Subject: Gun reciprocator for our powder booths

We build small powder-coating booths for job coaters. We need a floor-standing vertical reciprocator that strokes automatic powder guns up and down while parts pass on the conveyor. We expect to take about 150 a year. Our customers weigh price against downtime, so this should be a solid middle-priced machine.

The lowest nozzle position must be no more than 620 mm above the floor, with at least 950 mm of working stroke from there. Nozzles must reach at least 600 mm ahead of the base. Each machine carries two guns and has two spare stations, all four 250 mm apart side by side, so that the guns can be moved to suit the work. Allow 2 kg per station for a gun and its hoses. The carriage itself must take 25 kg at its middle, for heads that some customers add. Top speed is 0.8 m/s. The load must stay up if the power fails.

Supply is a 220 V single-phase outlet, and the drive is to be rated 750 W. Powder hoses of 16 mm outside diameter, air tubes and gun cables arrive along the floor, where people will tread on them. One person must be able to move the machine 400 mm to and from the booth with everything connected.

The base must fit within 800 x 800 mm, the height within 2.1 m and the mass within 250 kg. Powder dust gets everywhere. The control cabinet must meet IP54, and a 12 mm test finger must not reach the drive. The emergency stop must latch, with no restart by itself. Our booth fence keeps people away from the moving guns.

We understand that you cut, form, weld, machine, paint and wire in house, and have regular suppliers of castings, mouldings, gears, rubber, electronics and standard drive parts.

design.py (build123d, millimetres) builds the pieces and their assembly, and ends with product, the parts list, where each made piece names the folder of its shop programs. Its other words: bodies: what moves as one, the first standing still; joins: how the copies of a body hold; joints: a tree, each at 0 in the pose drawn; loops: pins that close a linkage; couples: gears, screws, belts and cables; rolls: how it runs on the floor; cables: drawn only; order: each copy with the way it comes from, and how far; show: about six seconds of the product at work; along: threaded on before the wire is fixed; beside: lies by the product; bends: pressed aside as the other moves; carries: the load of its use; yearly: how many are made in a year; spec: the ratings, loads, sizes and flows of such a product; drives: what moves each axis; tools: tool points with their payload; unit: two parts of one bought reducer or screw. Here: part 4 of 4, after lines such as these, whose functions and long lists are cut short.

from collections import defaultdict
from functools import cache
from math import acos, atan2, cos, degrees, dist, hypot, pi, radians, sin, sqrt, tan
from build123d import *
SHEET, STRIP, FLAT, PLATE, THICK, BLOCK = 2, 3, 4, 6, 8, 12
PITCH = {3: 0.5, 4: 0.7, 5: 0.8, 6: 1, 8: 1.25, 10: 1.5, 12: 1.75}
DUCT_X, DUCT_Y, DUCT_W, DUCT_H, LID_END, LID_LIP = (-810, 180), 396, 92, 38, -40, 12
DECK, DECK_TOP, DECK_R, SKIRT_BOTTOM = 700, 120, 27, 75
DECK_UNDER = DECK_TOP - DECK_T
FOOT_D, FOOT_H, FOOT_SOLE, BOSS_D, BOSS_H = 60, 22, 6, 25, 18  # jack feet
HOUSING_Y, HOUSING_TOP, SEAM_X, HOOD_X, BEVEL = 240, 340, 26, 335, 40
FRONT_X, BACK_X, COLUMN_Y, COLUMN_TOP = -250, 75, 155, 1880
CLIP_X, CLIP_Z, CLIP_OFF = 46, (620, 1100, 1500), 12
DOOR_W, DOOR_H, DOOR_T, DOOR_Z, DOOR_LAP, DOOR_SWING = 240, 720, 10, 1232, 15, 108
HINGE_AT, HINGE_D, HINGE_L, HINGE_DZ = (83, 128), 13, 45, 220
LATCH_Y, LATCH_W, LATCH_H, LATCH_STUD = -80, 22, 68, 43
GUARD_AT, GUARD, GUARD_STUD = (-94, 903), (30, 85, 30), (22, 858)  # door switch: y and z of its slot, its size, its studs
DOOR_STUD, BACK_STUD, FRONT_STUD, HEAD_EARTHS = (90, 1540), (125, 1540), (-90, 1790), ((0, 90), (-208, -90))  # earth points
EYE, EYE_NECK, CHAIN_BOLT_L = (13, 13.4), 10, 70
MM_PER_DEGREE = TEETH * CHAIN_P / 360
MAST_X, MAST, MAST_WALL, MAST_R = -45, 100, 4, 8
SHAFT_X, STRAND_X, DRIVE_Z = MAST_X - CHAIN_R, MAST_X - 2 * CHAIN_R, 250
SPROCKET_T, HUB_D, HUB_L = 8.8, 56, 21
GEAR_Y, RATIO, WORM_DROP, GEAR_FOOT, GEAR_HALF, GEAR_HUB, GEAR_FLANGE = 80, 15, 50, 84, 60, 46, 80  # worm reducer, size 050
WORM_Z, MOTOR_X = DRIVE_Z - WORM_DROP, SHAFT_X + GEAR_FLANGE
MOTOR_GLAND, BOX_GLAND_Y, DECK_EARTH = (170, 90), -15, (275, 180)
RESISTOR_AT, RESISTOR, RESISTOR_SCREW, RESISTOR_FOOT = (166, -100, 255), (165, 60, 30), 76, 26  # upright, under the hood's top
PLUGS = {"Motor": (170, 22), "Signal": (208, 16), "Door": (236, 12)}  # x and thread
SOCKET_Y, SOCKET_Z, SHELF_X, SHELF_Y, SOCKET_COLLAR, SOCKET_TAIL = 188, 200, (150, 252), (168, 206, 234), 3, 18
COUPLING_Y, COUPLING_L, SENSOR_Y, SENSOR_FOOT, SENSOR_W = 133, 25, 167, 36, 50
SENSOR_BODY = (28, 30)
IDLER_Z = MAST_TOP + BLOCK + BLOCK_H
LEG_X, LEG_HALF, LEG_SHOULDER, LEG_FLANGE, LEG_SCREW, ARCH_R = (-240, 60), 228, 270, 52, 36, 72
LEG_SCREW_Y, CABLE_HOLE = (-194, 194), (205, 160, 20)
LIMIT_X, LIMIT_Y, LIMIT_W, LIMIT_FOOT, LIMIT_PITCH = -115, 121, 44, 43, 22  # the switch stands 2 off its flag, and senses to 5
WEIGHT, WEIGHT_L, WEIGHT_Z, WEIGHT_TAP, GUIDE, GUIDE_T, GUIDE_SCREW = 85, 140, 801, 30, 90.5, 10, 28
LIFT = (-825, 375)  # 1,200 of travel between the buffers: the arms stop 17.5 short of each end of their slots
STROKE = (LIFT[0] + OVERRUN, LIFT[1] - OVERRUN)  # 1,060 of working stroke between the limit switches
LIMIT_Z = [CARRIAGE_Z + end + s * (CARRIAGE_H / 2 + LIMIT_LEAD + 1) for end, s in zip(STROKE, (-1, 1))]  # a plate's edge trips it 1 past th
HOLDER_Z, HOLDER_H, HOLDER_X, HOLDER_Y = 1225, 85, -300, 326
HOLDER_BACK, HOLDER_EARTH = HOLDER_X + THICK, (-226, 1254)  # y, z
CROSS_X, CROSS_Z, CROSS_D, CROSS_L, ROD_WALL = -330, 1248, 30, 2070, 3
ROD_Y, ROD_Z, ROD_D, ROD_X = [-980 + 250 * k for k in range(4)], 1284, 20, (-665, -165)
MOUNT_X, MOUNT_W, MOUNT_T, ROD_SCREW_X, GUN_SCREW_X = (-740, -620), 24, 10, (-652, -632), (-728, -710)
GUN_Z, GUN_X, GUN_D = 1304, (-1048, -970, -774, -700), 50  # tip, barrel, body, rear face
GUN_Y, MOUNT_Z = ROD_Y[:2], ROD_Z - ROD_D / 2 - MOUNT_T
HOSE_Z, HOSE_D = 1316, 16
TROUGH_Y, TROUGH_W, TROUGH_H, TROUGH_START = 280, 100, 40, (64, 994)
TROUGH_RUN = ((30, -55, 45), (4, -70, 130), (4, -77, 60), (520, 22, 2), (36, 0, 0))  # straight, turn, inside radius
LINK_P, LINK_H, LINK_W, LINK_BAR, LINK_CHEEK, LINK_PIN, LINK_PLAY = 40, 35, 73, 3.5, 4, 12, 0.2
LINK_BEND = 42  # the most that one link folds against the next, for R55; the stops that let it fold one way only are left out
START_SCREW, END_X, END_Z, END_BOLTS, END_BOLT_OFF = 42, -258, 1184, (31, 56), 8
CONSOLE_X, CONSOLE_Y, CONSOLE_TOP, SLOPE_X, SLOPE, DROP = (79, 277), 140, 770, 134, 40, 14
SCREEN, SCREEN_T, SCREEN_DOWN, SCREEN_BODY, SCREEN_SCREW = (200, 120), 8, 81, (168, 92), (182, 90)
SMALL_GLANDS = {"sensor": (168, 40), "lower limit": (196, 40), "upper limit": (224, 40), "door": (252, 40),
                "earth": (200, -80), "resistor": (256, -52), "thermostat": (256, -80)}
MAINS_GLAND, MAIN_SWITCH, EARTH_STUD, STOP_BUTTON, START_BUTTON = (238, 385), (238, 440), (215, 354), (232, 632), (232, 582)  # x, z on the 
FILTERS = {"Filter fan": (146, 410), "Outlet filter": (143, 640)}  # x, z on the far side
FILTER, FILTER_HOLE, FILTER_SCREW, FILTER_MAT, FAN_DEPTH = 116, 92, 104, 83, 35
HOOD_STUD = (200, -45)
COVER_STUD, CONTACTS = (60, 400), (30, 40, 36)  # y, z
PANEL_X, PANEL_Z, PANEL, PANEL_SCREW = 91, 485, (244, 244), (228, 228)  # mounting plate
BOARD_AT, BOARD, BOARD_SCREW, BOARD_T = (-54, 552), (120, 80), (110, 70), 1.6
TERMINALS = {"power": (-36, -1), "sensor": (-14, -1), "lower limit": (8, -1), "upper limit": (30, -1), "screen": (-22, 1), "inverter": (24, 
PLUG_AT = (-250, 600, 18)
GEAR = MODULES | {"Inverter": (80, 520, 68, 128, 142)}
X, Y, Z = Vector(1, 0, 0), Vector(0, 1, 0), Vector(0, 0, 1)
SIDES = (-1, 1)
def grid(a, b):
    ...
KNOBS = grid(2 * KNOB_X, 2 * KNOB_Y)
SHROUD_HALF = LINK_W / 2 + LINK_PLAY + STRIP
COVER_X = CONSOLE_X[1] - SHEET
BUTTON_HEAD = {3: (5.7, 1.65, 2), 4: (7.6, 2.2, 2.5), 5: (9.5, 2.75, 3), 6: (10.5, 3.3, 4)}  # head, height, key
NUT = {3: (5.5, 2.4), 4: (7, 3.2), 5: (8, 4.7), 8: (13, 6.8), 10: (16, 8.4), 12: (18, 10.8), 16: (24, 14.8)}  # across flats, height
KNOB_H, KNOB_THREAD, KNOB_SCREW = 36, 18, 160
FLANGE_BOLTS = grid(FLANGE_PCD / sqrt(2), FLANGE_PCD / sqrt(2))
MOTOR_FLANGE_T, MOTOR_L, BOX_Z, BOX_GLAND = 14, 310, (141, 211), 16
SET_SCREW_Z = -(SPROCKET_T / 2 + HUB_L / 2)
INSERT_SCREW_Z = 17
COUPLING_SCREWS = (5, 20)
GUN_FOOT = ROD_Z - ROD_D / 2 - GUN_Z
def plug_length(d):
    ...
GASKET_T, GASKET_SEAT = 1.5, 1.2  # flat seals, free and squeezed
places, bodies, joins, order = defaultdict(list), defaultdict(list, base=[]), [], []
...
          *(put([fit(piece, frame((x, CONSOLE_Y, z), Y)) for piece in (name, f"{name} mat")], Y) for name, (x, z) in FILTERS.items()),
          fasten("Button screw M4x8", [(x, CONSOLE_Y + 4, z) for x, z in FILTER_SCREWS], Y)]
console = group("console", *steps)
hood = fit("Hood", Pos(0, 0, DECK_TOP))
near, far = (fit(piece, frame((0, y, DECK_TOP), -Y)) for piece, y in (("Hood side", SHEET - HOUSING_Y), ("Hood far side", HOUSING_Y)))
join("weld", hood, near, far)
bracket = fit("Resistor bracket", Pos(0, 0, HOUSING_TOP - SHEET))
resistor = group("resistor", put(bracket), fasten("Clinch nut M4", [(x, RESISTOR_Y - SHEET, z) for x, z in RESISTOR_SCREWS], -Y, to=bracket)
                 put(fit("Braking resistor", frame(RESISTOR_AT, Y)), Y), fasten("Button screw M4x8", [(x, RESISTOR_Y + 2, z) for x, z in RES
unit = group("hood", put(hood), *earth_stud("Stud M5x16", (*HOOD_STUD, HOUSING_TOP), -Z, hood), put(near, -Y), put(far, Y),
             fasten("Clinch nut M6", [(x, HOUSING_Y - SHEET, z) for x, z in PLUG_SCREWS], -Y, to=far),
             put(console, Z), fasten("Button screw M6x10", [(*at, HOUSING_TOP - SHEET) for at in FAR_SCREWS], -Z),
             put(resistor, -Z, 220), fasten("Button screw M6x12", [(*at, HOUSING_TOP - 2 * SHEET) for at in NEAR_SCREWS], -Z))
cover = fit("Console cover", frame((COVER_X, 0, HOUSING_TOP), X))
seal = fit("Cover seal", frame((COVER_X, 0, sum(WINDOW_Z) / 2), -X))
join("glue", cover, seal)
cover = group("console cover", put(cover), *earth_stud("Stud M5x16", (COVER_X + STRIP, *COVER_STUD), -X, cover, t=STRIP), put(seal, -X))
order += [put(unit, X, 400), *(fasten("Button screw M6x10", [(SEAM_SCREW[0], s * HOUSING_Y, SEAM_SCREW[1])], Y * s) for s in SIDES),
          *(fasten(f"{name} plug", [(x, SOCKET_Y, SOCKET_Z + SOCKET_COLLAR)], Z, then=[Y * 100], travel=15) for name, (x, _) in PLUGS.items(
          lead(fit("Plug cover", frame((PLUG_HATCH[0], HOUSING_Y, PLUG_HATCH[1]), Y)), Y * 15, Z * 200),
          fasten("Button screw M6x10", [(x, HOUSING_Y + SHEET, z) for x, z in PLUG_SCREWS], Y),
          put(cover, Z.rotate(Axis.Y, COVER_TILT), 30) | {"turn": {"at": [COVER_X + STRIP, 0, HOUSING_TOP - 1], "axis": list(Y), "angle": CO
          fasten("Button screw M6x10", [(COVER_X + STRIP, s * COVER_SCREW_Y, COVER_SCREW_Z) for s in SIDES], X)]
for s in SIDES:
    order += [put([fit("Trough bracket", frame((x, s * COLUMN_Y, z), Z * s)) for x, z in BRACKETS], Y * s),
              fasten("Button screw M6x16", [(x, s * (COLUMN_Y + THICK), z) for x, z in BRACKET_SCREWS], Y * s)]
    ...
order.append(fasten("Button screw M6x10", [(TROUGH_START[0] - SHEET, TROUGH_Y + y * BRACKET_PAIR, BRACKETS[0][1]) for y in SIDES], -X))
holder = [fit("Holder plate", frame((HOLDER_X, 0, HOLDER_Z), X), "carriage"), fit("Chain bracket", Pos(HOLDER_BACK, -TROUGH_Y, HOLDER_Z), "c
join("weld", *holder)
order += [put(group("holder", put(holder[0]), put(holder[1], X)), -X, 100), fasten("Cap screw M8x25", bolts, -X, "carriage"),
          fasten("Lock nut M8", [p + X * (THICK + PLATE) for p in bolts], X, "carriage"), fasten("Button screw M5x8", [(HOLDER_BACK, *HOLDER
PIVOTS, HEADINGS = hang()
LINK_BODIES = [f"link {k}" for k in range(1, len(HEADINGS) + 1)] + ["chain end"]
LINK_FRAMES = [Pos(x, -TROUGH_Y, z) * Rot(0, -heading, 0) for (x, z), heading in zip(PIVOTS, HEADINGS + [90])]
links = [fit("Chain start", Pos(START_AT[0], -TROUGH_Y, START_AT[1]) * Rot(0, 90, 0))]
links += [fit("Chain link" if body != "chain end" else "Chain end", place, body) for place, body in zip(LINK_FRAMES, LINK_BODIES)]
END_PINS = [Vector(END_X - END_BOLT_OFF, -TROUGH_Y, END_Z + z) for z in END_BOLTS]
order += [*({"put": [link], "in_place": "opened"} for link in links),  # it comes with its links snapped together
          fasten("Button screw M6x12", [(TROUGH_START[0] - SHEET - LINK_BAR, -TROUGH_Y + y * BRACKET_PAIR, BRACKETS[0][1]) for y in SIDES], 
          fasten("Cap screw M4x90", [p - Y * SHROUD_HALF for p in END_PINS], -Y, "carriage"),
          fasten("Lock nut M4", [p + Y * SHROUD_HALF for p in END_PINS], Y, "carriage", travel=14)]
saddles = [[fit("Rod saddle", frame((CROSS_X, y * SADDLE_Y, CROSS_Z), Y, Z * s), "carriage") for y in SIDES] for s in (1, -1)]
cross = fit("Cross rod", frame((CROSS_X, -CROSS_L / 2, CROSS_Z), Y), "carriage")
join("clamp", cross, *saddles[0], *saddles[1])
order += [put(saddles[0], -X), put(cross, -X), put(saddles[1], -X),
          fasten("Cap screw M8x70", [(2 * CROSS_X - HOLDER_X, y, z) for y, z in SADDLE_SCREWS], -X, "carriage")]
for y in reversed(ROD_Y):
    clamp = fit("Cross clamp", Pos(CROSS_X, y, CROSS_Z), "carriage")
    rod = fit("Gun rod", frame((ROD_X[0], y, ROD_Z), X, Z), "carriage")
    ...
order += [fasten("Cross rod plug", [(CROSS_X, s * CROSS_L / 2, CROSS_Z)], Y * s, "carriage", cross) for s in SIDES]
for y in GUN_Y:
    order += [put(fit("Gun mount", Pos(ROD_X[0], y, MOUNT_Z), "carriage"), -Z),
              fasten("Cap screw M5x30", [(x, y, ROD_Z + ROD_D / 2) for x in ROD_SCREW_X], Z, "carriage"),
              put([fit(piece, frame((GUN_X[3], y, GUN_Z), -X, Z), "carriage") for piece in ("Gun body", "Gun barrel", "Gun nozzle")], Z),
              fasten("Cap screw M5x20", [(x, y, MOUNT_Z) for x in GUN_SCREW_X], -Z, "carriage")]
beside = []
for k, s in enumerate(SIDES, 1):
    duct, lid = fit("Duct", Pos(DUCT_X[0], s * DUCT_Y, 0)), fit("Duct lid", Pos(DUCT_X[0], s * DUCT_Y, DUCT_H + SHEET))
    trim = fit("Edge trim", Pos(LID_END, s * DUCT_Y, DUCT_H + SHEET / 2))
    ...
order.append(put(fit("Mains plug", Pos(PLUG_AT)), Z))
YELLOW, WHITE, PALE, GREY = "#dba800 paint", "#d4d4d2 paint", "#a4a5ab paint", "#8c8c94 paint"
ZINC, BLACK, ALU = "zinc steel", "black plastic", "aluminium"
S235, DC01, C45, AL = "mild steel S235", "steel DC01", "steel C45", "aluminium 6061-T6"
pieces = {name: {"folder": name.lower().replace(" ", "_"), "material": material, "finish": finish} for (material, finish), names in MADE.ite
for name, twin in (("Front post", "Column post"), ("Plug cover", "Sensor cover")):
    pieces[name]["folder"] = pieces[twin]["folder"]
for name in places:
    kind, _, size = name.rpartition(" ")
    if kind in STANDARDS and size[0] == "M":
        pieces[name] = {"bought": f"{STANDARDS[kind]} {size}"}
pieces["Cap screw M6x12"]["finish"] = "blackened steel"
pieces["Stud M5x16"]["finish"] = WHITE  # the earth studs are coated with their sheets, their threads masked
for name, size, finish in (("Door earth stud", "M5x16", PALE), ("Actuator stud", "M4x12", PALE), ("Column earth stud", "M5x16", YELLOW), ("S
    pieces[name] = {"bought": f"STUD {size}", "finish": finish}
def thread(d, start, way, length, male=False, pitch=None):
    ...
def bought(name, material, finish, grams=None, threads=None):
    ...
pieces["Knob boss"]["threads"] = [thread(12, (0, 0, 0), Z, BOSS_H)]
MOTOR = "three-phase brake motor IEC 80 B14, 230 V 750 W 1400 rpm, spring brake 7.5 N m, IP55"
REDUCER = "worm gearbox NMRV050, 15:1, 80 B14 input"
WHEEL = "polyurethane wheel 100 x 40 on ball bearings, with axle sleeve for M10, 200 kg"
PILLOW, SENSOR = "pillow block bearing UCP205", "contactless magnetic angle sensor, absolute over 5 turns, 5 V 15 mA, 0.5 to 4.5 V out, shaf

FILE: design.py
FAN, OUTLET = "filter fan 12 V 2 W, 25 m3/h, IP54, for a 92 x 92 cut-out", "outlet filter IP54 for a 92 x 92 cut-out"
GUN, DRAG = "automatic corona powder gun, 12 V input", "cable chain 25 x 57, R55, with end links"
MAINS, HALT = "two-pole rotary mains switch 250 V 16 A, 22 mm", "latching emergency stop button 250 V 10 A, 22 mm"
GO = "flush start button, one contact normally open, 250 V 10 A, 22 mm"
KNOB, LATCH, BLUE = "star grip screw DIN 6336, 63 with M12 stud", "flush cam latch 22 x 68 with key lock", "#3d6ea8 paint"
pieces |= {
    "Bearing outer ring": {"bought": "BEARING 6902"},
    "Bearing inner ring": {"bought": "BEARING 6902"},
    "Star knob": bought(KNOB, "PA6", BLACK, 60),
    "Knob screw": bought(KNOB, "steel", ZINC, None, [thread(12, (0, 0, -KNOB_THREAD), -Z, KNOB_SCREW - KNOB_THREAD, True)]),
    "Wheel": bought(WHEEL, "PA6", BLACK, 330),
    "Wheel sleeve": bought(WHEEL, "steel", ZINC),
    "Jack foot": bought("swivel levelling foot 60 with M12 socket and rubber sole, 10 kN", "PA6-GF30", BLACK, 70, [thread(12, (0, 0, FOOT_H), -Z, FOOT_H - FOOT_SOLE)]),
    "Motor stator": bought(MOTOR, "aluminium", BLUE, 10200, [thread(6, (x, y, 0), Z, MOTOR_FLANGE_T) for x, y in FLANGE_BOLTS]),
    "Motor rotor": bought(MOTOR, "steel", "steel", 3200),
    "Reducer case": bought(REDUCER, "aluminium", BLUE, 1900),
    "Reducer worm": bought(REDUCER, "steel", "steel", 550),
    "Reducer wheel": bought(REDUCER, "phosphor bronze", "bronze", 1050),
    "Sprocket": bought("sprocket ISO 606 10A, 24 teeth, hardened, bore 25 with keyway", "steel", "blackened steel", None, [thread(8, (HUB_D / 2, 0, SET_SCREW_Z), -X, 12.2)]),
    "Upper chain": bought("roller chain ISO 606 10A-1, 93 links and 2 connecting links", "steel", "steel", 1520),
    "Lower chain": bought("roller chain ISO 606 10A-1, 93 links and 2 connecting links", "steel", "steel", 1520),
    "Chain bolt": bought("chain anchor bolt M10 x 70 for roller chain 10A, class 8.8", "steel", ZINC, None, [thread(10, (0, 0, -EYE_NECK), -Z, CHAIN_BOLT_L - EYE_NECK, True)]),
    "Sprocket key": bought("parallel key DIN 6885 A 8x7x25", "steel", "steel"),
    "Reducer key": bought("parallel key DIN 6885 A 8x7x70", "steel", "steel"),
    "Retaining ring": bought("circlip DIN 471 25x1.2", "spring steel", "blackened steel") | {"flexible": True},
    "Pillow block": bought(PILLOW, "cast iron", "#2f6b4f paint", 620),
    "Bearing insert": bought(PILLOW, "steel", "steel", 190, [thread(6, (18, 0, INSERT_SCREW_Z), -X, 5.5)]),
    "Coupling": bought("beam coupling 19 x 25, bores 6", "aluminium", ALU, None, [thread(4, (9.5, 0, z), -X, 6.5) for z in COUPLING_SCREWS]),
    "Sensor body": bought(SENSOR, "aluminium", ALU, 45, [thread(10, (0, 0, 0), -Z, 9, True, 0.75)]),
    "Sensor shaft": bought(SENSOR, "stainless steel", "steel", 15),
    "Large washer": bought("large washer ISO 7093 for M6", "steel", ZINC),
    "Cover shim": bought("shim washers for M6, 12 outside, 0.5 thick, stack of four", "steel", ZINC),
    "Screen gasket": bought("flat gasket for the touch screen", "rubber EPDM", "black rubber"),
    "Sensor nut": {"bought": "ISO4035 M10x0.75"},
    "Buffer": bought("rubber buffer 40 x 30, 70 Shore A, M8 stud", "rubber NR", "black rubber", 60, [thread(8, (0, 0, 0), -Z, 10, True)]),
    "Limit switch": bought("inductive proximity switch 18 x 18 x 36, range 5, 12 V, NPN, normally closed", "PBT-GF30", "orange plastic", 25),
    "Hinge pin": bought("weld-on lift-off hinge 90, pin half", S235, YELLOW),
    "Hinge socket": bought("weld-on lift-off hinge 90, socket half", S235, PALE),
    "Latch body": bought(LATCH, "zinc", "dark grey paint"),
    "Latch cam": bought(LATCH, "zinc", "dark grey paint"),
    "Touch screen": bought("7 inch touch screen, 12 V 5 W, RS-485", "ABS", "#1c1622 plastic", 520, [thread(4, (x, y, 0), Z, SCREEN_T - 1) for x, y in grid(*SCREEN_SCREW)]),
    "Inverter": bought("frequency inverter 0.75 kW, 220 V single phase in, 4.2 A three phase out, with brake chopper, relay and motor overload trip", "PC-ABS V0", "dark grey plastic", 1100),
    "Power supply": bought("DIN rail power supply 220 V to 12 V 15 W, class II", "PC-ABS V0", "dark grey plastic", 80),
    "Braking resistor": bought("braking resistor 200 ohm 200 W in a sealed aluminium case, with a latching thermostat 250 V that opens at 130 C", "aluminium", ALU, 550),
    "Filter fan": bought(FAN, "PC-ABS V0", "light grey plastic", 190),
    "Filter fan mat": bought(FAN, "felt", "white plastic", 3),
    "Outlet filter": bought(OUTLET, "PC-ABS V0", "light grey plastic", 80),
    "Outlet filter mat": bought(OUTLET, "felt", "white plastic", 3),
    "Terminal block": bought("DIN rail terminal block, 4 poles, 250 V 16 A", "PA6-GF30 V0", "light grey plastic", 35),
    "Door switch": bought("tongue safety switch 250 V 4 A, positive opening, IP67", "PA6-GF30 V0", "#c0281e plastic", 85),
    "Door actuator": bought("angled tongue for the safety switch", "stainless steel", "steel"),
    "DIN rail": bought("DIN rail 35 x 7.5, 120 long", "steel", ZINC),
    "Contactor": bought("modular contactor 2-pole 25 A, coil 220 V", "PA6-GF30 V0", "light grey plastic", 130),
    "Auxiliary contact": bought("auxiliary contact for the modular contactor, normally open, 250 V 4 A", "PA6-GF30 V0", "light grey plastic", 35),
    "Fuse holder": bought("fuse holder 10 x 38 with slow fuse 250 V 10 A", "PA6-GF30 V0", "white plastic", 65),
    "Main switch": bought(MAINS, "PA6-GF30 V0", BLACK, 25, [thread(22, (0, 0, 0), -Z, 12, True, 1)]),
    "Main switch contacts": bought(MAINS, "PA6-GF30 V0", BLACK, 45),
    "Stop button": bought(HALT, "PA6-GF30 V0", "#c0281e plastic", 30, [thread(22, (0, 0, 0), -Z, 12, True, 1)]),
    "Stop button contacts": bought(HALT, "PA6-GF30 V0", BLACK, 30),
    "Start button": bought(GO, "PA6-GF30 V0", "white plastic", 20, [thread(22, (0, 0, 0), -Z, 12, True, 1)]),
    "Start button contacts": bought(GO, "PA6-GF30 V0", BLACK, 30),
    "Mains plug": bought("moulded mains plug 250 V 16 A, earthed", "PVC", BLACK, 45),
    "Panel nut": bought("panel nut M22x1", "PA6", BLACK, None, [thread(22, (0, 0, 0), Z, 6, False, 1)]),
    "Gland nut M16": {"bought": "ISO4035 M16x1.5"},
    "Gland nut M12": {"bought": "ISO4035 M12x1.5"},
    **{f"Sealing washer M{d}": bought(f"flat sealing washer for M{d}", "rubber EPDM", "black rubber") for d in (12, 16, 22)},
    "Tapping screw": {"bought": "TAPPING 3.5x9.5"},
    "Door bumper": {"bought": "FOOT 10x10"},
    "Cover seal": bought("self-adhesive EPDM foam seal 8 x 6", "foam", "black rubber"),
    "Cable bush": bought("push-in cable bush for a 20 hole", "TPE", BLACK),
    "Cable clip": bought("self-adhesive cable clip on a 12 stand-off", "PA6", "white plastic"),
    **{name: bought("EPDM lip profile 30 x 2, cut from the roll", "rubber EPDM", "black rubber") for name in ("Slot lip", "Slot lip mirrored")},
    "Edge trim": bought("clip-on edge trim 10 x 6 for 2 mm sheet", "rubber EPDM", "black rubber"),
    "Rod cap": bought("push-on end cap 20", "TPE", BLACK),
    "Cross rod plug": bought("tube plug 30", "TPE", BLACK),
    "Gun body": bought(GUN, "acetal (POM)", BLACK, 190, [thread(5, (GUN_FOOT, 0, GUN_X[3] - x), X, 12) for x in GUN_SCREW_X]),
    "Gun barrel": bought(GUN, "acetal (POM)", "#dba800 plastic", 330),
    "Gun nozzle": bought(GUN, "PTFE", "dark grey plastic", 35),
    **{name: bought(DRAG, "PA6", BLACK) for name in ("Chain start", "Chain link", "Chain end")},
}
for name, poles, pitch in (("Motor", "6 poles and earth, 400 V 10 A", 1), ("Signal", "9 poles, 30 V 2 A", 1.5), ("Door", "2 poles and earth, 250 V 4 A", 1.5)):
    d = PLUGS[name][1]
    pieces[f"{name} socket"] = bought(f"keyed panel socket M{d}, {poles}", "PA6-GF30 V0", BLACK, None,
                                      [thread(d, (0, 0, 0), -Z, SOCKET_TAIL, True, pitch), thread(d, (0, 0, SOCKET_COLLAR), Z, 10, True, 1)])
    pieces[f"{name} plug"] = bought(f"keyed cable plug M{d}, {poles}", "PA6-GF30 V0", BLACK, None, [thread(d, (0, 0, 0), Z, 10, False, 1)])


def joint(name, kind, on, moves, at, axis, **more):
    return {"name": name, "type": kind, "on": on, "moves": moves, "at": list(Vector(at)), "axis": list(axis), **more}


KNOB_JOINTS, KNOB_TURN, TRAVEL = [f"knob {k}" for k in range(1, len(KNOBS) + 1)], 1440, 450  # the feet go up 7 before the platform is pushed
LINK_BENDS = [round(a - b) for a, b in zip([-90] + HEADINGS, HEADINGS + [-270])]
KNOB_RISE = DECK_UNDER - BOSS_H - FOOT_H - NUT[12][1]
joints = [
    joint("lift", "slide", "base", "carriage", centre, Z, range=list(LIFT)),
    joint("counterweight", "slide", "base", "counterweight", (MAST_X, 0, WEIGHT_Z), Z, range=[-LIFT[1], -LIFT[0]]),
    joint("drive shaft", "hinge", "base", "drive shaft", (SHAFT_X, GEAR_Y, DRIVE_Z), Y),
    joint("rotor", "hinge", "base", "rotor", (MOTOR_X, GEAR_Y, WORM_Z), X),
    joint("top shaft", "hinge", "base", "top shaft", (SHAFT_X, 0, IDLER_Z), Y),
    joint("door", "hinge", "base", "door", (*HINGE_AT, DOOR_Z), Z, range=[0, DOOR_SWING], after={"latch": 90}, holds_by=["Latch cam-1", "Column back-1"]),
    joint("latch", "hinge", "door", "latch", (DOOR_FACE, LATCH_Y, DOOR_Z), X, holds_by=["Latch cam-1", "Latch body-1"]),
    *(joint(name, "screw", "base", name, (x, y, DECK_TOP), Z, pitch=PITCH[12], range=[0, round(KNOB_RISE / PITCH[12] * 360)]) for name, (x, y) in zip(KNOB_JOINTS, KNOBS)),
    *(joint(f"wheel {k}", "hinge", "base", f"wheel {k}", at, Y) for k, at in enumerate(wheel_axles, 1)),
    *(joint(f"roller {k}", "hinge", "carriage", f"roller {k}", at, Z.cross(out)) for k, (at, out, _) in enumerate(roller_axles, 1)),
    *(joint(body, "hinge", on, body, place.position, Y, range=[-LINK_BEND - bent, LINK_BEND - bent], limp=True)
      for body, on, place, bent in zip(LINK_BODIES, ["base"] + LINK_BODIES, LINK_FRAMES, LINK_BENDS)),
]


def laid(d, finish, *stops):
    """A hose or cable through stops of (body, point); it follows its neighbours where a stop gives no direction."""
    points = [Vector(stop[1]) for stop in stops]
    ways = [(b - a).normalized() for a, b in zip(points, points[1:])]
    ways = [a + b for a, b in zip(ways[:1] + ways, ways + ways[-1:])]
    return {"d": d, "finish": finish, "through": [[stop[0], list(p), list(Vector((*stop[2:], way)[0]).normalized())] for stop, p, way in zip(stops, points, ways)]}


def wire(d, finish, *corners):
    """A wire on the base: straight runs with a bend of a little over three diameters at each corner."""
    points = [Vector(p) for p in corners]
    ways = [(b - a).normalized() for a, b in zip(points, points[1:])]
    stops = [(points[0], ways[0])]
    for p, a, b in zip(points[1:], ways, ways[1:]):
        back = 3.3 * d * tan(radians(a.get_angle(b) / 2))
        stops += [(p - a * back, a), (p + b * back, b)]
    return laid(d, finish, *(("base", *stop) for stop in stops + [(points[-1], ways[-1])]))


def on(body, *points):
    return [(body, p) for p in points]

def feed(k):
    """From the duct up the trough and through the cable chain, in lane -1, 0 or 1."""
    # From the lid's end to the trough each hose has a loop of 650 or more; 580 of it is needed with the platform pushed 450 toward the booth.
    # The hoses go on to the gun cabinet; here they end in the duct
    lane = k * (HOSE_D + 1)
    y, duct = lane - TROUGH_Y, lane - DUCT_Y - 6
    stops = [("base", (x, duct, SHEET + HOSE_D / 2 + 1), X) for x in (DUCT_X[0], LID_END - 30)]
    stops += on("base", *((x - a * lane, b + lane, z) for (x, b, z), a in HOSE_LOOP), (80, y - 4, 350))
    at, heading, trough = Vector(TROUGH_START[0], y, TROUGH_START[1]), Z, []
    for straight, turn, r in TROUGH_RUN:
        left = heading.cross(Y)
        trough += [("base", at + heading * along + left * HOSE_LIFT, -heading) for along in ((20, straight - 20) if straight > 100 else (straight / 2,))]
        centre = at + heading * straight + left * (r + SHEET if turn > 0 else -r)
        at, heading = centre + (at + heading * straight - centre).rotate(Axis.Y, -turn), heading.rotate(Axis.Y, -turn)
    stops += trough[::-1]
    for body, place in zip(LINK_BODIES[:-1], LINK_FRAMES):
        stops.append((body, (place * Pos(LINK_P / 2, lane, 0)).position, place.x_axis.direction))
    return stops + [("carriage", (HOSE_X, y, z), Z) for z in (END_Z + END_BOLTS[0], HOSE_TOP)]


def powder_hose(k, y, *drape):
    return laid(HOSE_D, HOSE, *feed(k), *on("carriage", *drape), ("carriage", (BARB_X, y, HOSE_Z), -X))


def gun_lead(y, s, lane):
    """A gun's cable (s = -1) or air tube, from the sleeve's end under the rods to its socket."""
    x, turn, z = HOSE_X + 22 + 6 * lane, y + 50 + 5 * s, CROSS_Z + 3 * s
    return laid(4, HOSE if s > 0 else CORD, ("carriage", (HOSE_X - 3 * s + 2, HOSE_D + 1 - TROUGH_Y + 3 * lane, HOSE_TOP), Z),
                *on("carriage", (x - 14, -282, z + 34), (x, -340, z + 32), (x, -480, z + 12),
                    (x - 10, turn + 70, z + 8), (CROSS_X + 40, turn, z - 12), (CROSS_X - 10, turn - 10, z - 28), (-450, y + 26 * s, z + 14), (-590, y + 18 * s, ROD_Z + 6)), ("carriage", (GUN_X[3] + 12, y + 9 * s, GUN_Z - 4), -X))


def pole(name, y, edge, out=0):
    """A terminal under (edge -1) or on top of a piece of switchgear, or a point so far out from it."""
    middle, z, _, high, deep = GEAR[name]
    return Vector(PANEL_X + SHEET + 0.54 * deep, middle + y, z + edge * (high / 2 + out))


def terminal(name, out=0):
    along, edge = TERMINALS[name]
    return Vector(BOARD_X + BOARD_T + 3, BOARD_AT[0] + along, BOARD_AT[1] + edge * (BOARD[1] / 2 - 1 + out))


def tail(name, y, edge, out):
    return pole(name, y, edge, out), pole(name, y, edge)


def to_plug(gland, plug, off=0):
    """Down through a gland in the console's floor and over the motor to a plug."""
    (x, y), (at, d) = SMALL_GLANDS[gland], PLUGS[plug]
    return (x, y, HOUSING_TOP + 60), (x, y, OVER_MOTOR), (at + off, SOCKET_Y, OVER_MOTOR), (at + off, SOCKET_Y, SOCKET_Z + SOCKET_COLLAR + plug_length(d))


def signal(name, off):
    """From the board to the signal plug."""
    drop = terminal(name, 22)
    return wire(4, CORD, terminal(name), drop, (SMALL_GLANDS[name][0], drop.Y, drop.Z), *to_plug(name, "Signal", off))


def from_socket(plug, off, hole, x_turn, *onward):
    """From a socket's tail through the bush in the stand's leg; hole is its place in that bush."""
    x, y, z = PLUGS[plug][0] + off, CABLE_HOLE[0] + hole[0], CABLE_HOLE[1] + hole[1]
    return wire(4, CORD, (x, SOCKET_Y, TAIL_Z), (x, SOCKET_Y, z), (PLUGS["Motor"][0], y - 8, z), (SHELF_X[0] - 10, y - 8, z), (LEG_X[1] + 40, y, z), (x_turn, y, z), (x_turn, y, WORM_Z + 20), *onward)


def limit_lead(off, hole, x, z):
    """Up the column's far side, and above the housing's ledge to a limit switch."""
    return from_socket("Signal", off, hole, x, (x, RISER_Y, OVER_MOTOR), (x, RISER_Y, z), (LIMIT_X + 34, RISER_Y, z), (LIMIT_X + 34, LIMIT_Y - 9, z), (LIMIT_X + 18, LIMIT_Y - 9, z))


def to_resistor(gland, dz):
    x, y, z = RESISTOR_AT[0] + RESISTOR[0] / 2 - 12, SMALL_GLANDS["thermostat"][1], RESISTOR_AT[2] + dz
    corners = [(*SMALL_GLANDS[gland], HOUSING_TOP + 60), (*SMALL_GLANDS[gland], z), (SMALL_GLANDS[gland][0], y, z), (x, y, z)]
    return list(dict.fromkeys(corners))


HOSE, CORD, LIVE, NEUTRAL, EARTH = "#e6e6e2 plastic", "black rubber", "brown plastic", "blue plastic", "#7fb21e plastic"
HOSE_X, HOSE_TOP, HOSE_LIFT, BARB_X = END_X + 3, END_Z + END_BOLTS[1] + 8, 17, GUN_X[3] + 18
HOSE_LOOP = (((10, -404, 34), 1), ((110, -440, 108), 2), ((205, -520, 200), 2), ((190, -490, 262), 1))  # points, and how far the lanes fan out
RISER_Y, OVER_MOTOR, BEHIND_MOTOR, OVER_DECK, UNDER_FOOT, CORE = INSIDE_Y - CLIP_OFF, 316, 314, 140, 296, 2.5
TAIL_Z, MOTOR_TAIL = SOCKET_Z - SOCKET_TAIL, (PLUGS["Motor"][0], SOCKET_Y)
CORD_END = Vector(MAINS_GLAND[0], CONSOLE_Y - 22, MAINS_GLAND[1])
SWITCH, STOP, START = (Vector(x, CONSOLE_Y + GASKET_SEAT - 12 - CONTACTS[2], z) for x, z in (MAIN_SWITCH, STOP_BUTTON, START_BUTTON))
STUD, BACK_TIP = Vector(EARTH_STUD[0], CONSOLE_Y - 16, EARTH_STUD[1]), Vector(BACK_X - 16, *BACK_STUD)
COIL, LOOP, HOLD = (Vector(PANEL_X + SHEET + GEAR[name][4], *GEAR[name][:2]) for name in ("Contactor", "Terminal block", "Auxiliary contact"))
FAN_END = Vector(FILTERS["Filter fan"][0] + 36, CONSOLE_Y - FAN_DEPTH, FILTERS["Filter fan"][1] + 36)
SENSOR_END = Vector(SHAFT_X, SENSOR_Y + SHEET + SENSOR_BODY[1] + 4, DRIVE_Z)
GUARD_END = Vector(BACK_X - SHEET - GUARD[2] / 2, GUARD_AT[0], GUARD_AT[1] + 10 - GUARD[1])
EARTH_HEAD = BUTTON_HEAD[5][1]
cables = [
    powder_hose(0, GUN_Y[0], (-252, -300, 1308), (-246, -378, 1332), (-238, -480, 1305), (-230, -730, 1304), (-226, -900, 1310), (-280, -1008, 1303),
                (-375, -1026, 1275), (-465, -1015, 1260), (-545, -1002, 1286), (-620, -984, 1314)),
    powder_hose(-1, GUN_Y[1], (-258, -314, 1288), (-266, -375, 1310), (-269, -480, 1304), (-275, -600, 1302), (-340, -682, 1300), (-480, -712, 1305)),
    laid(HOSE_D, HOSE, *feed(1)),  # a sleeve with the air tubes, the gun cables and the holder's earth wire
    *(gun_lead(y, s, lane) for y, lane in zip(GUN_Y, (1, -1)) for s in SIDES),
    laid(CORE, EARTH, ("carriage", (HOSE_X, HOSE_D + 3 - TROUGH_Y, HOSE_TOP), Z), ("carriage", (HOSE_X, SHROUD_HALF - STRIP - TROUGH_Y - 2, HOLDER_Z + HOLDER_H / 2 + 4), Y),
         ("carriage", (HOSE_X - 10, HOLDER_EARTH[0], HOLDER_EARTH[1] + 4)), ("carriage", (HOLDER_BACK + EARTH_HEAD, *HOLDER_EARTH), -X)),
    # The 4 m cord is drawn short, and the cable ties and the earth wires' ring lugs are left out
    laid(9, CORD, ("base", PLUG_AT, X), *on("base", (-100, 550, 5), (110, 410, 130), (CORD_END.X, 300, 330)), ("base", CORD_END + Y * 70, -Y), ("base", CORD_END, -Y)),
    *(wire(CORE, finish, *(CORD_END + (0, y, 2 * s) for y in (0, -46)), *(SWITCH + (-5, y, 4 * s) for y in (-20, 0))) for finish, s in ((NEUTRAL, -1), (LIVE, 1))),
    wire(CORE, EARTH, CORD_END + X * 2, CORD_END + (2, -20, 0), STUD - Y * 26, STUD),
    wire(CORE, EARTH, STUD, STUD - Y * 24, *tail("Inverter", 20, -1, 30)),
    wire(CORE, EARTH, STUD, STUD - Y * 20, (COVER_X - 40, *COVER_STUD), (COVER_X + STRIP - 16, *COVER_STUD)),
    wire(4, EARTH, STUD, STUD - Y * 40, *((*SMALL_GLANDS["earth"], HOUSING_TOP + z) for z in (70, -36)), *((*HOOD_STUD, HOUSING_TOP - z) for z in (36, 16))),
    wire(CORE, EARTH, *((MOTOR_TAIL[0] + 6, SOCKET_Y - 6, TAIL_Z - z) for z in (0, 14)), (*DECK_EARTH, DECK_TOP + 25), (*DECK_EARTH, DECK_TOP + EARTH_HEAD)),
    laid(CORE, EARTH, ("door", (DOOR_FACE - 16, *DOOR_STUD), -X), ("base", BACK_TIP + (-16, -28, -60), -Z), ("base", BACK_TIP + (-16, -14, -85), Y),
         ("base", BACK_TIP + (-16, 0, -60), Z), ("base", BACK_TIP, X)),
    wire(CORE, EARTH, BACK_TIP, BACK_TIP - X * 30, (BACK_TIP.X - 30, RISER_Y, BACK_TIP.Z + 40), (BACK_TIP.X - 30, RISER_Y, HEAD_TOP + 25),
         *((*HEAD_EARTHS[0], HEAD_TOP + z) for z in (25, EARTH_HEAD))),
    wire(CORE, EARTH, (FRONT_X + 16, *FRONT_STUD), (*HEAD_EARTHS[1], FRONT_STUD[1]), (*HEAD_EARTHS[1], HEAD_TOP + EARTH_HEAD)),
    wire(CORE, LIVE, SWITCH + (5, 0, 4), SWITCH + (5, -30, 4), pole("Fuse holder", 45, -1, 12), *tail("Fuse holder", 0, -1, 12)),
    wire(CORE, LIVE, *tail("Fuse holder", 0, 1, 16)[::-1], *tail("Contactor", 4, 1, 14)),
    wire(CORE, NEUTRAL, SWITCH + (5, 0, -4), SWITCH + (5, -36, -4), pole("Contactor", -4, 1, 18) + X * 56, *tail("Contactor", -4, 1, 18)),
    *(wire(CORE, finish, *tail("Contactor", 4 * s, -1, 20 - 3 * s)[::-1], *tail("Inverter", -20 - 4 * s, -1, 78 - 3 * s)) for finish, s in ((NEUTRAL, -1), (LIVE, 1))),
    wire(4, CORD, *tail("Contactor", -1, -1, 20)[::-1], *tail("Power supply", 0, -1, 18)),
    wire(5, CORD, STOP, (STOP.X, LOOP.Y, STOP.Z), (STOP.X, LOOP.Y, LOOP.Z + 12), LOOP + Z * 12),
    wire(CORE, LIVE, *tail("Fuse holder", -4, 1, 10)[::-1], *tail("Terminal block", -3, 1, 17)),  # feeds the stop loop
    wire(CORE, LIVE, LOOP - Z * 14, LOOP + (45, 0, -14), HOLD + (24, 0, 8), HOLD + (0, 0, 8)),  # the loop's end, to the auxiliary contact
    wire(CORE, LIVE, HOLD - Z * 8, HOLD + (16, 0, -8), COIL + (16, -4, 8), COIL + (0, -4, 8)),  # from there to the coil's A1
    wire(4, CORD, START + X * 8, (START.X + 8, HOLD.Y, START.Z), (START.X + 8, HOLD.Y, HOLD.Z), HOLD),  # the start button, across the auxiliary contact
    wire(CORE, NEUTRAL, *(pole("Contactor", -4, 1, out) + X * x for x, out in ((4, 0), (4, 10), (21, 10))),
         COIL + (10, 0, 33), COIL + (10, 4, 16), COIL + (0, 4, 16)),  # the contactor's inlet, to the coil's A2
    wire(CORE, LIVE, *(pole("Inverter", -24, -1, out) - X * x for x, out in ((4, 0), (4, 14), (24, 14), (24, 0)))),  # the inverter's live, to its relay for the brake
    wire(4, CORD, *tail("Terminal block", 4, -1, 20)[::-1], pole("Terminal block", 4, -1, 20) + X * 60, (215, 0, HOUSING_TOP + 60), *to_plug("door", "Door")),
    wire(4, CORD, *tail("Terminal block", -4, -1, 20)[::-1], pole("Terminal block", -4, -1, 20) + X * 60, (215, -50, HOUSING_TOP + 60), *to_resistor("thermostat", 13)),
    wire(4, CORD, *tail("Inverter", -6, -1, 42)[::-1], *to_resistor("resistor", -13)),
    wire(9, CORD, pole("Inverter", 10, -1), (*MOTOR_GLAND, OVER_MOTOR - 13), *((*MOTOR_TAIL, z) for z in (OVER_MOTOR - 13, SOCKET_Z + SOCKET_COLLAR + plug_length(PLUGS["Motor"][1])))),
    wire(9, CORD, *((*MOTOR_TAIL, z) for z in (TAIL_Z, OVER_DECK)), (BEHIND_MOTOR, SOCKET_Y, OVER_DECK),
         *((x, BOX_GLAND_Y, WORM_Z) for x in (BEHIND_MOTOR, MOTOR_X + BOX_Z[1] + BOX_GLAND))),
    wire(4, CORD, *tail("Power supply", -5, 1, 30)[::-1], (FAN_END.X, -70, FAN_END.Z + 35), FAN_END - Y * 90, FAN_END),
    wire(4, CORD, terminal("power"), terminal("power", 16), *tail("Power supply", 0, 1, 16)),
    wire(5, CORD, terminal("inverter"), terminal("inverter", 24), *tail("Inverter", -10, 1, 31)),
    wire(5, CORD, terminal("screen"), terminal("screen", 30), *((screen_frame * Pos(-60, 0, z)).position for z in (-58, -28))),
    *(signal(name, off) for name, off in (("sensor", -4), ("lower limit", 0), ("upper limit", 4))),
    from_socket("Signal", -4, (3, -3), 14, SENSOR_END + (100, 16, 0), SENSOR_END + Y * 16, SENSOR_END),
    limit_lead(0, (-3, -3), CLIP_X - 12, LIMIT_Z[0]),
    limit_lead(4, (-3, 3), CLIP_X, LIMIT_Z[1]),
    from_socket("Door", 0, (3, 3), CLIP_X - 6, (CLIP_X - 6, RISER_Y, UNDER_FOOT), (CLIP_X, -RISER_Y, UNDER_FOOT),
                (CLIP_X, -RISER_Y, GUARD_END.Z - 90), GUARD_END - Z * 35, GUARD_END),
]

product = {
    "name": "Powder coating gun reciprocator",
    "yearly": 150,
    "pieces": pieces,
    "bodies": dict(bodies),
    "joins": joins,
    "joints": joints,
    # It is pushed by hand, with its feet screwed up; the ducts stay where they lie
    "rolls": {"along": list(-X), "wheels": [[f"wheel {k}", f"Wheel-{k}"] for k in range(1, len(wheel_axles) + 1)]},
    "loops": [{"between": ["chain end", "carriage"], "at": list(at), "axis": list(Y)} for at in END_PINS],
    "bends": [[lip, arm] for arm, lips in zip(("Holder arm-1", "Holder arm-2"), slot_lips.values()) for lip in lips],
    "couples": [
        {"follows": "drive shaft", "drive": "lift", "ratio": 1 / MM_PER_DEGREE, "between": ["Sprocket-1", "Chain bolt-3"], "belt": "Lower chain-1"},
        {"follows": "top shaft", "drive": "lift", "ratio": 1 / MM_PER_DEGREE, "between": ["Sprocket-2", "Chain bolt-4"], "belt": "Upper chain-1"},
        {"follows": "counterweight", "drive": "top shaft", "ratio": -MM_PER_DEGREE, "between": ["Chain bolt-2", "Sprocket-2"], "belt": "Upper chain-1"},
        *({"follows": f"roller {k}", "drive": "lift", "between": [f"Roller-{k}", "Mast-1"], "friction": True} for k in range(1, len(roller_axles) + 1)),
        {"follows": "rotor", "drive": "drive shaft", "ratio": RATIO, "between": ["Reducer worm-1", "Reducer wheel-1"], "unit": True},
    ],
    # 5.1 N m x 15 x 0.8 on a 61 mm radius is 1,000 N up to 50 Hz, and 740 N at 68 Hz, which gives 800 mm/s; the inverter gives 150% for a minute. Without power the brake holds 1,850 N
    "drives": [{"joint": "lift", "by": ["Motor stator-1", "Motor rotor-1"], "rated": 740, "peak": 1100, "speed": 800, "brake": True}],
    # 25 kg is the carriage's rating, for a load about its middle. The light rods fitted here take a gun and its hoses, 2 kg, at each station
    "tools": [{"on": "Holder plate-1", "at": [CROSS_X, 0, CROSS_Z], "payload_kg": 25}],

    # 220 V, 10 A from the plug: cord, main switch, fuse, contactor, then inverter and power supply.
    # The stop loop, 220 V, 20 mA, over the terminal block's four poles: fuse, 1, stop button, 2, door switch, 3, the resistor's thermostat, 4,
    # the start button with the contactor's auxiliary contact across it, the contactor's coil, neutral.
    # Any of the three cuts the drive, and the brake closes. The contactor then stays out until the start button is pressed; the board starts anew, and waits for the screen.
    # 220 V three phase, 3.4 A (5.1 A peak) from the inverter through the motor plug. Two more cores of that cable go to the brake's rectifier:
    # live from behind the contactor through the inverter's relay, and neutral from the inverter's inlet.
    # What a loaded carriage gives back on its way down, about 100 W, goes from the inverter into the 200 W resistor under the hood.
    # 12 V, 1.25 A from the power supply to the fan and the board, and from there to the screen and both limit switches. The fan carries off 55 W at a rise of 11 K.
    # 5 V, 0.1 A from the board's regulator to its controller and to the position sensor, whose output goes to an analogue input.
    # The travel is 3.2 of its 5 turns; a broken lead reads 0 V, which is out of its range. The board gives the inverter speed, forward and reverse by the control cable.
    # Each limit switch carries the current of its direction's optocoupler: tripped, or with a broken lead, it cuts that direction whatever the controller does.
    # The inverter then stops on its own ramp, set to 0.13 s from 68 Hz; the gentler working ramps come from the board's speed signal.
    # Earth: the cord to the console's stud; from there to the cover, the hood and the inverter, and through the motor plug to the motor and the deck.
    # The stand is screwed to the deck on bare metal; from its head, wires go to the front cover and to the column, and from there a loop to the door.
    # The guns get powder, rinsing air, 12 V and the holder's earth from their own cabinet, through the duct.
    "cables": cables,
    "order": order,
    "show": [
        {"move": dict.fromkeys(KNOB_JOINTS, KNOB_TURN), "seconds": 0.4},
        {"move": {"roll": TRAVEL}, "seconds": 1.2},
        {"move": dict.fromkeys(KNOB_JOINTS, 0), "seconds": 0.4},
        {"move": {"lift": STROKE[1]}, "seconds": 0.8},
        {"move": {"lift": STROKE[0]}, "seconds": 2.3},
        {"move": {"lift": 0}, "seconds": 1.6},
    ],
    "carries": [{"on": ["Holder plate-1"], "newtons": 250}, {"on": ["Gun mount-1", "Gun mount-2"], "newtons": 40}],
    "beside": beside,
    "spec": {"grams": 250000, "volts": 220, "watts": 750},
}
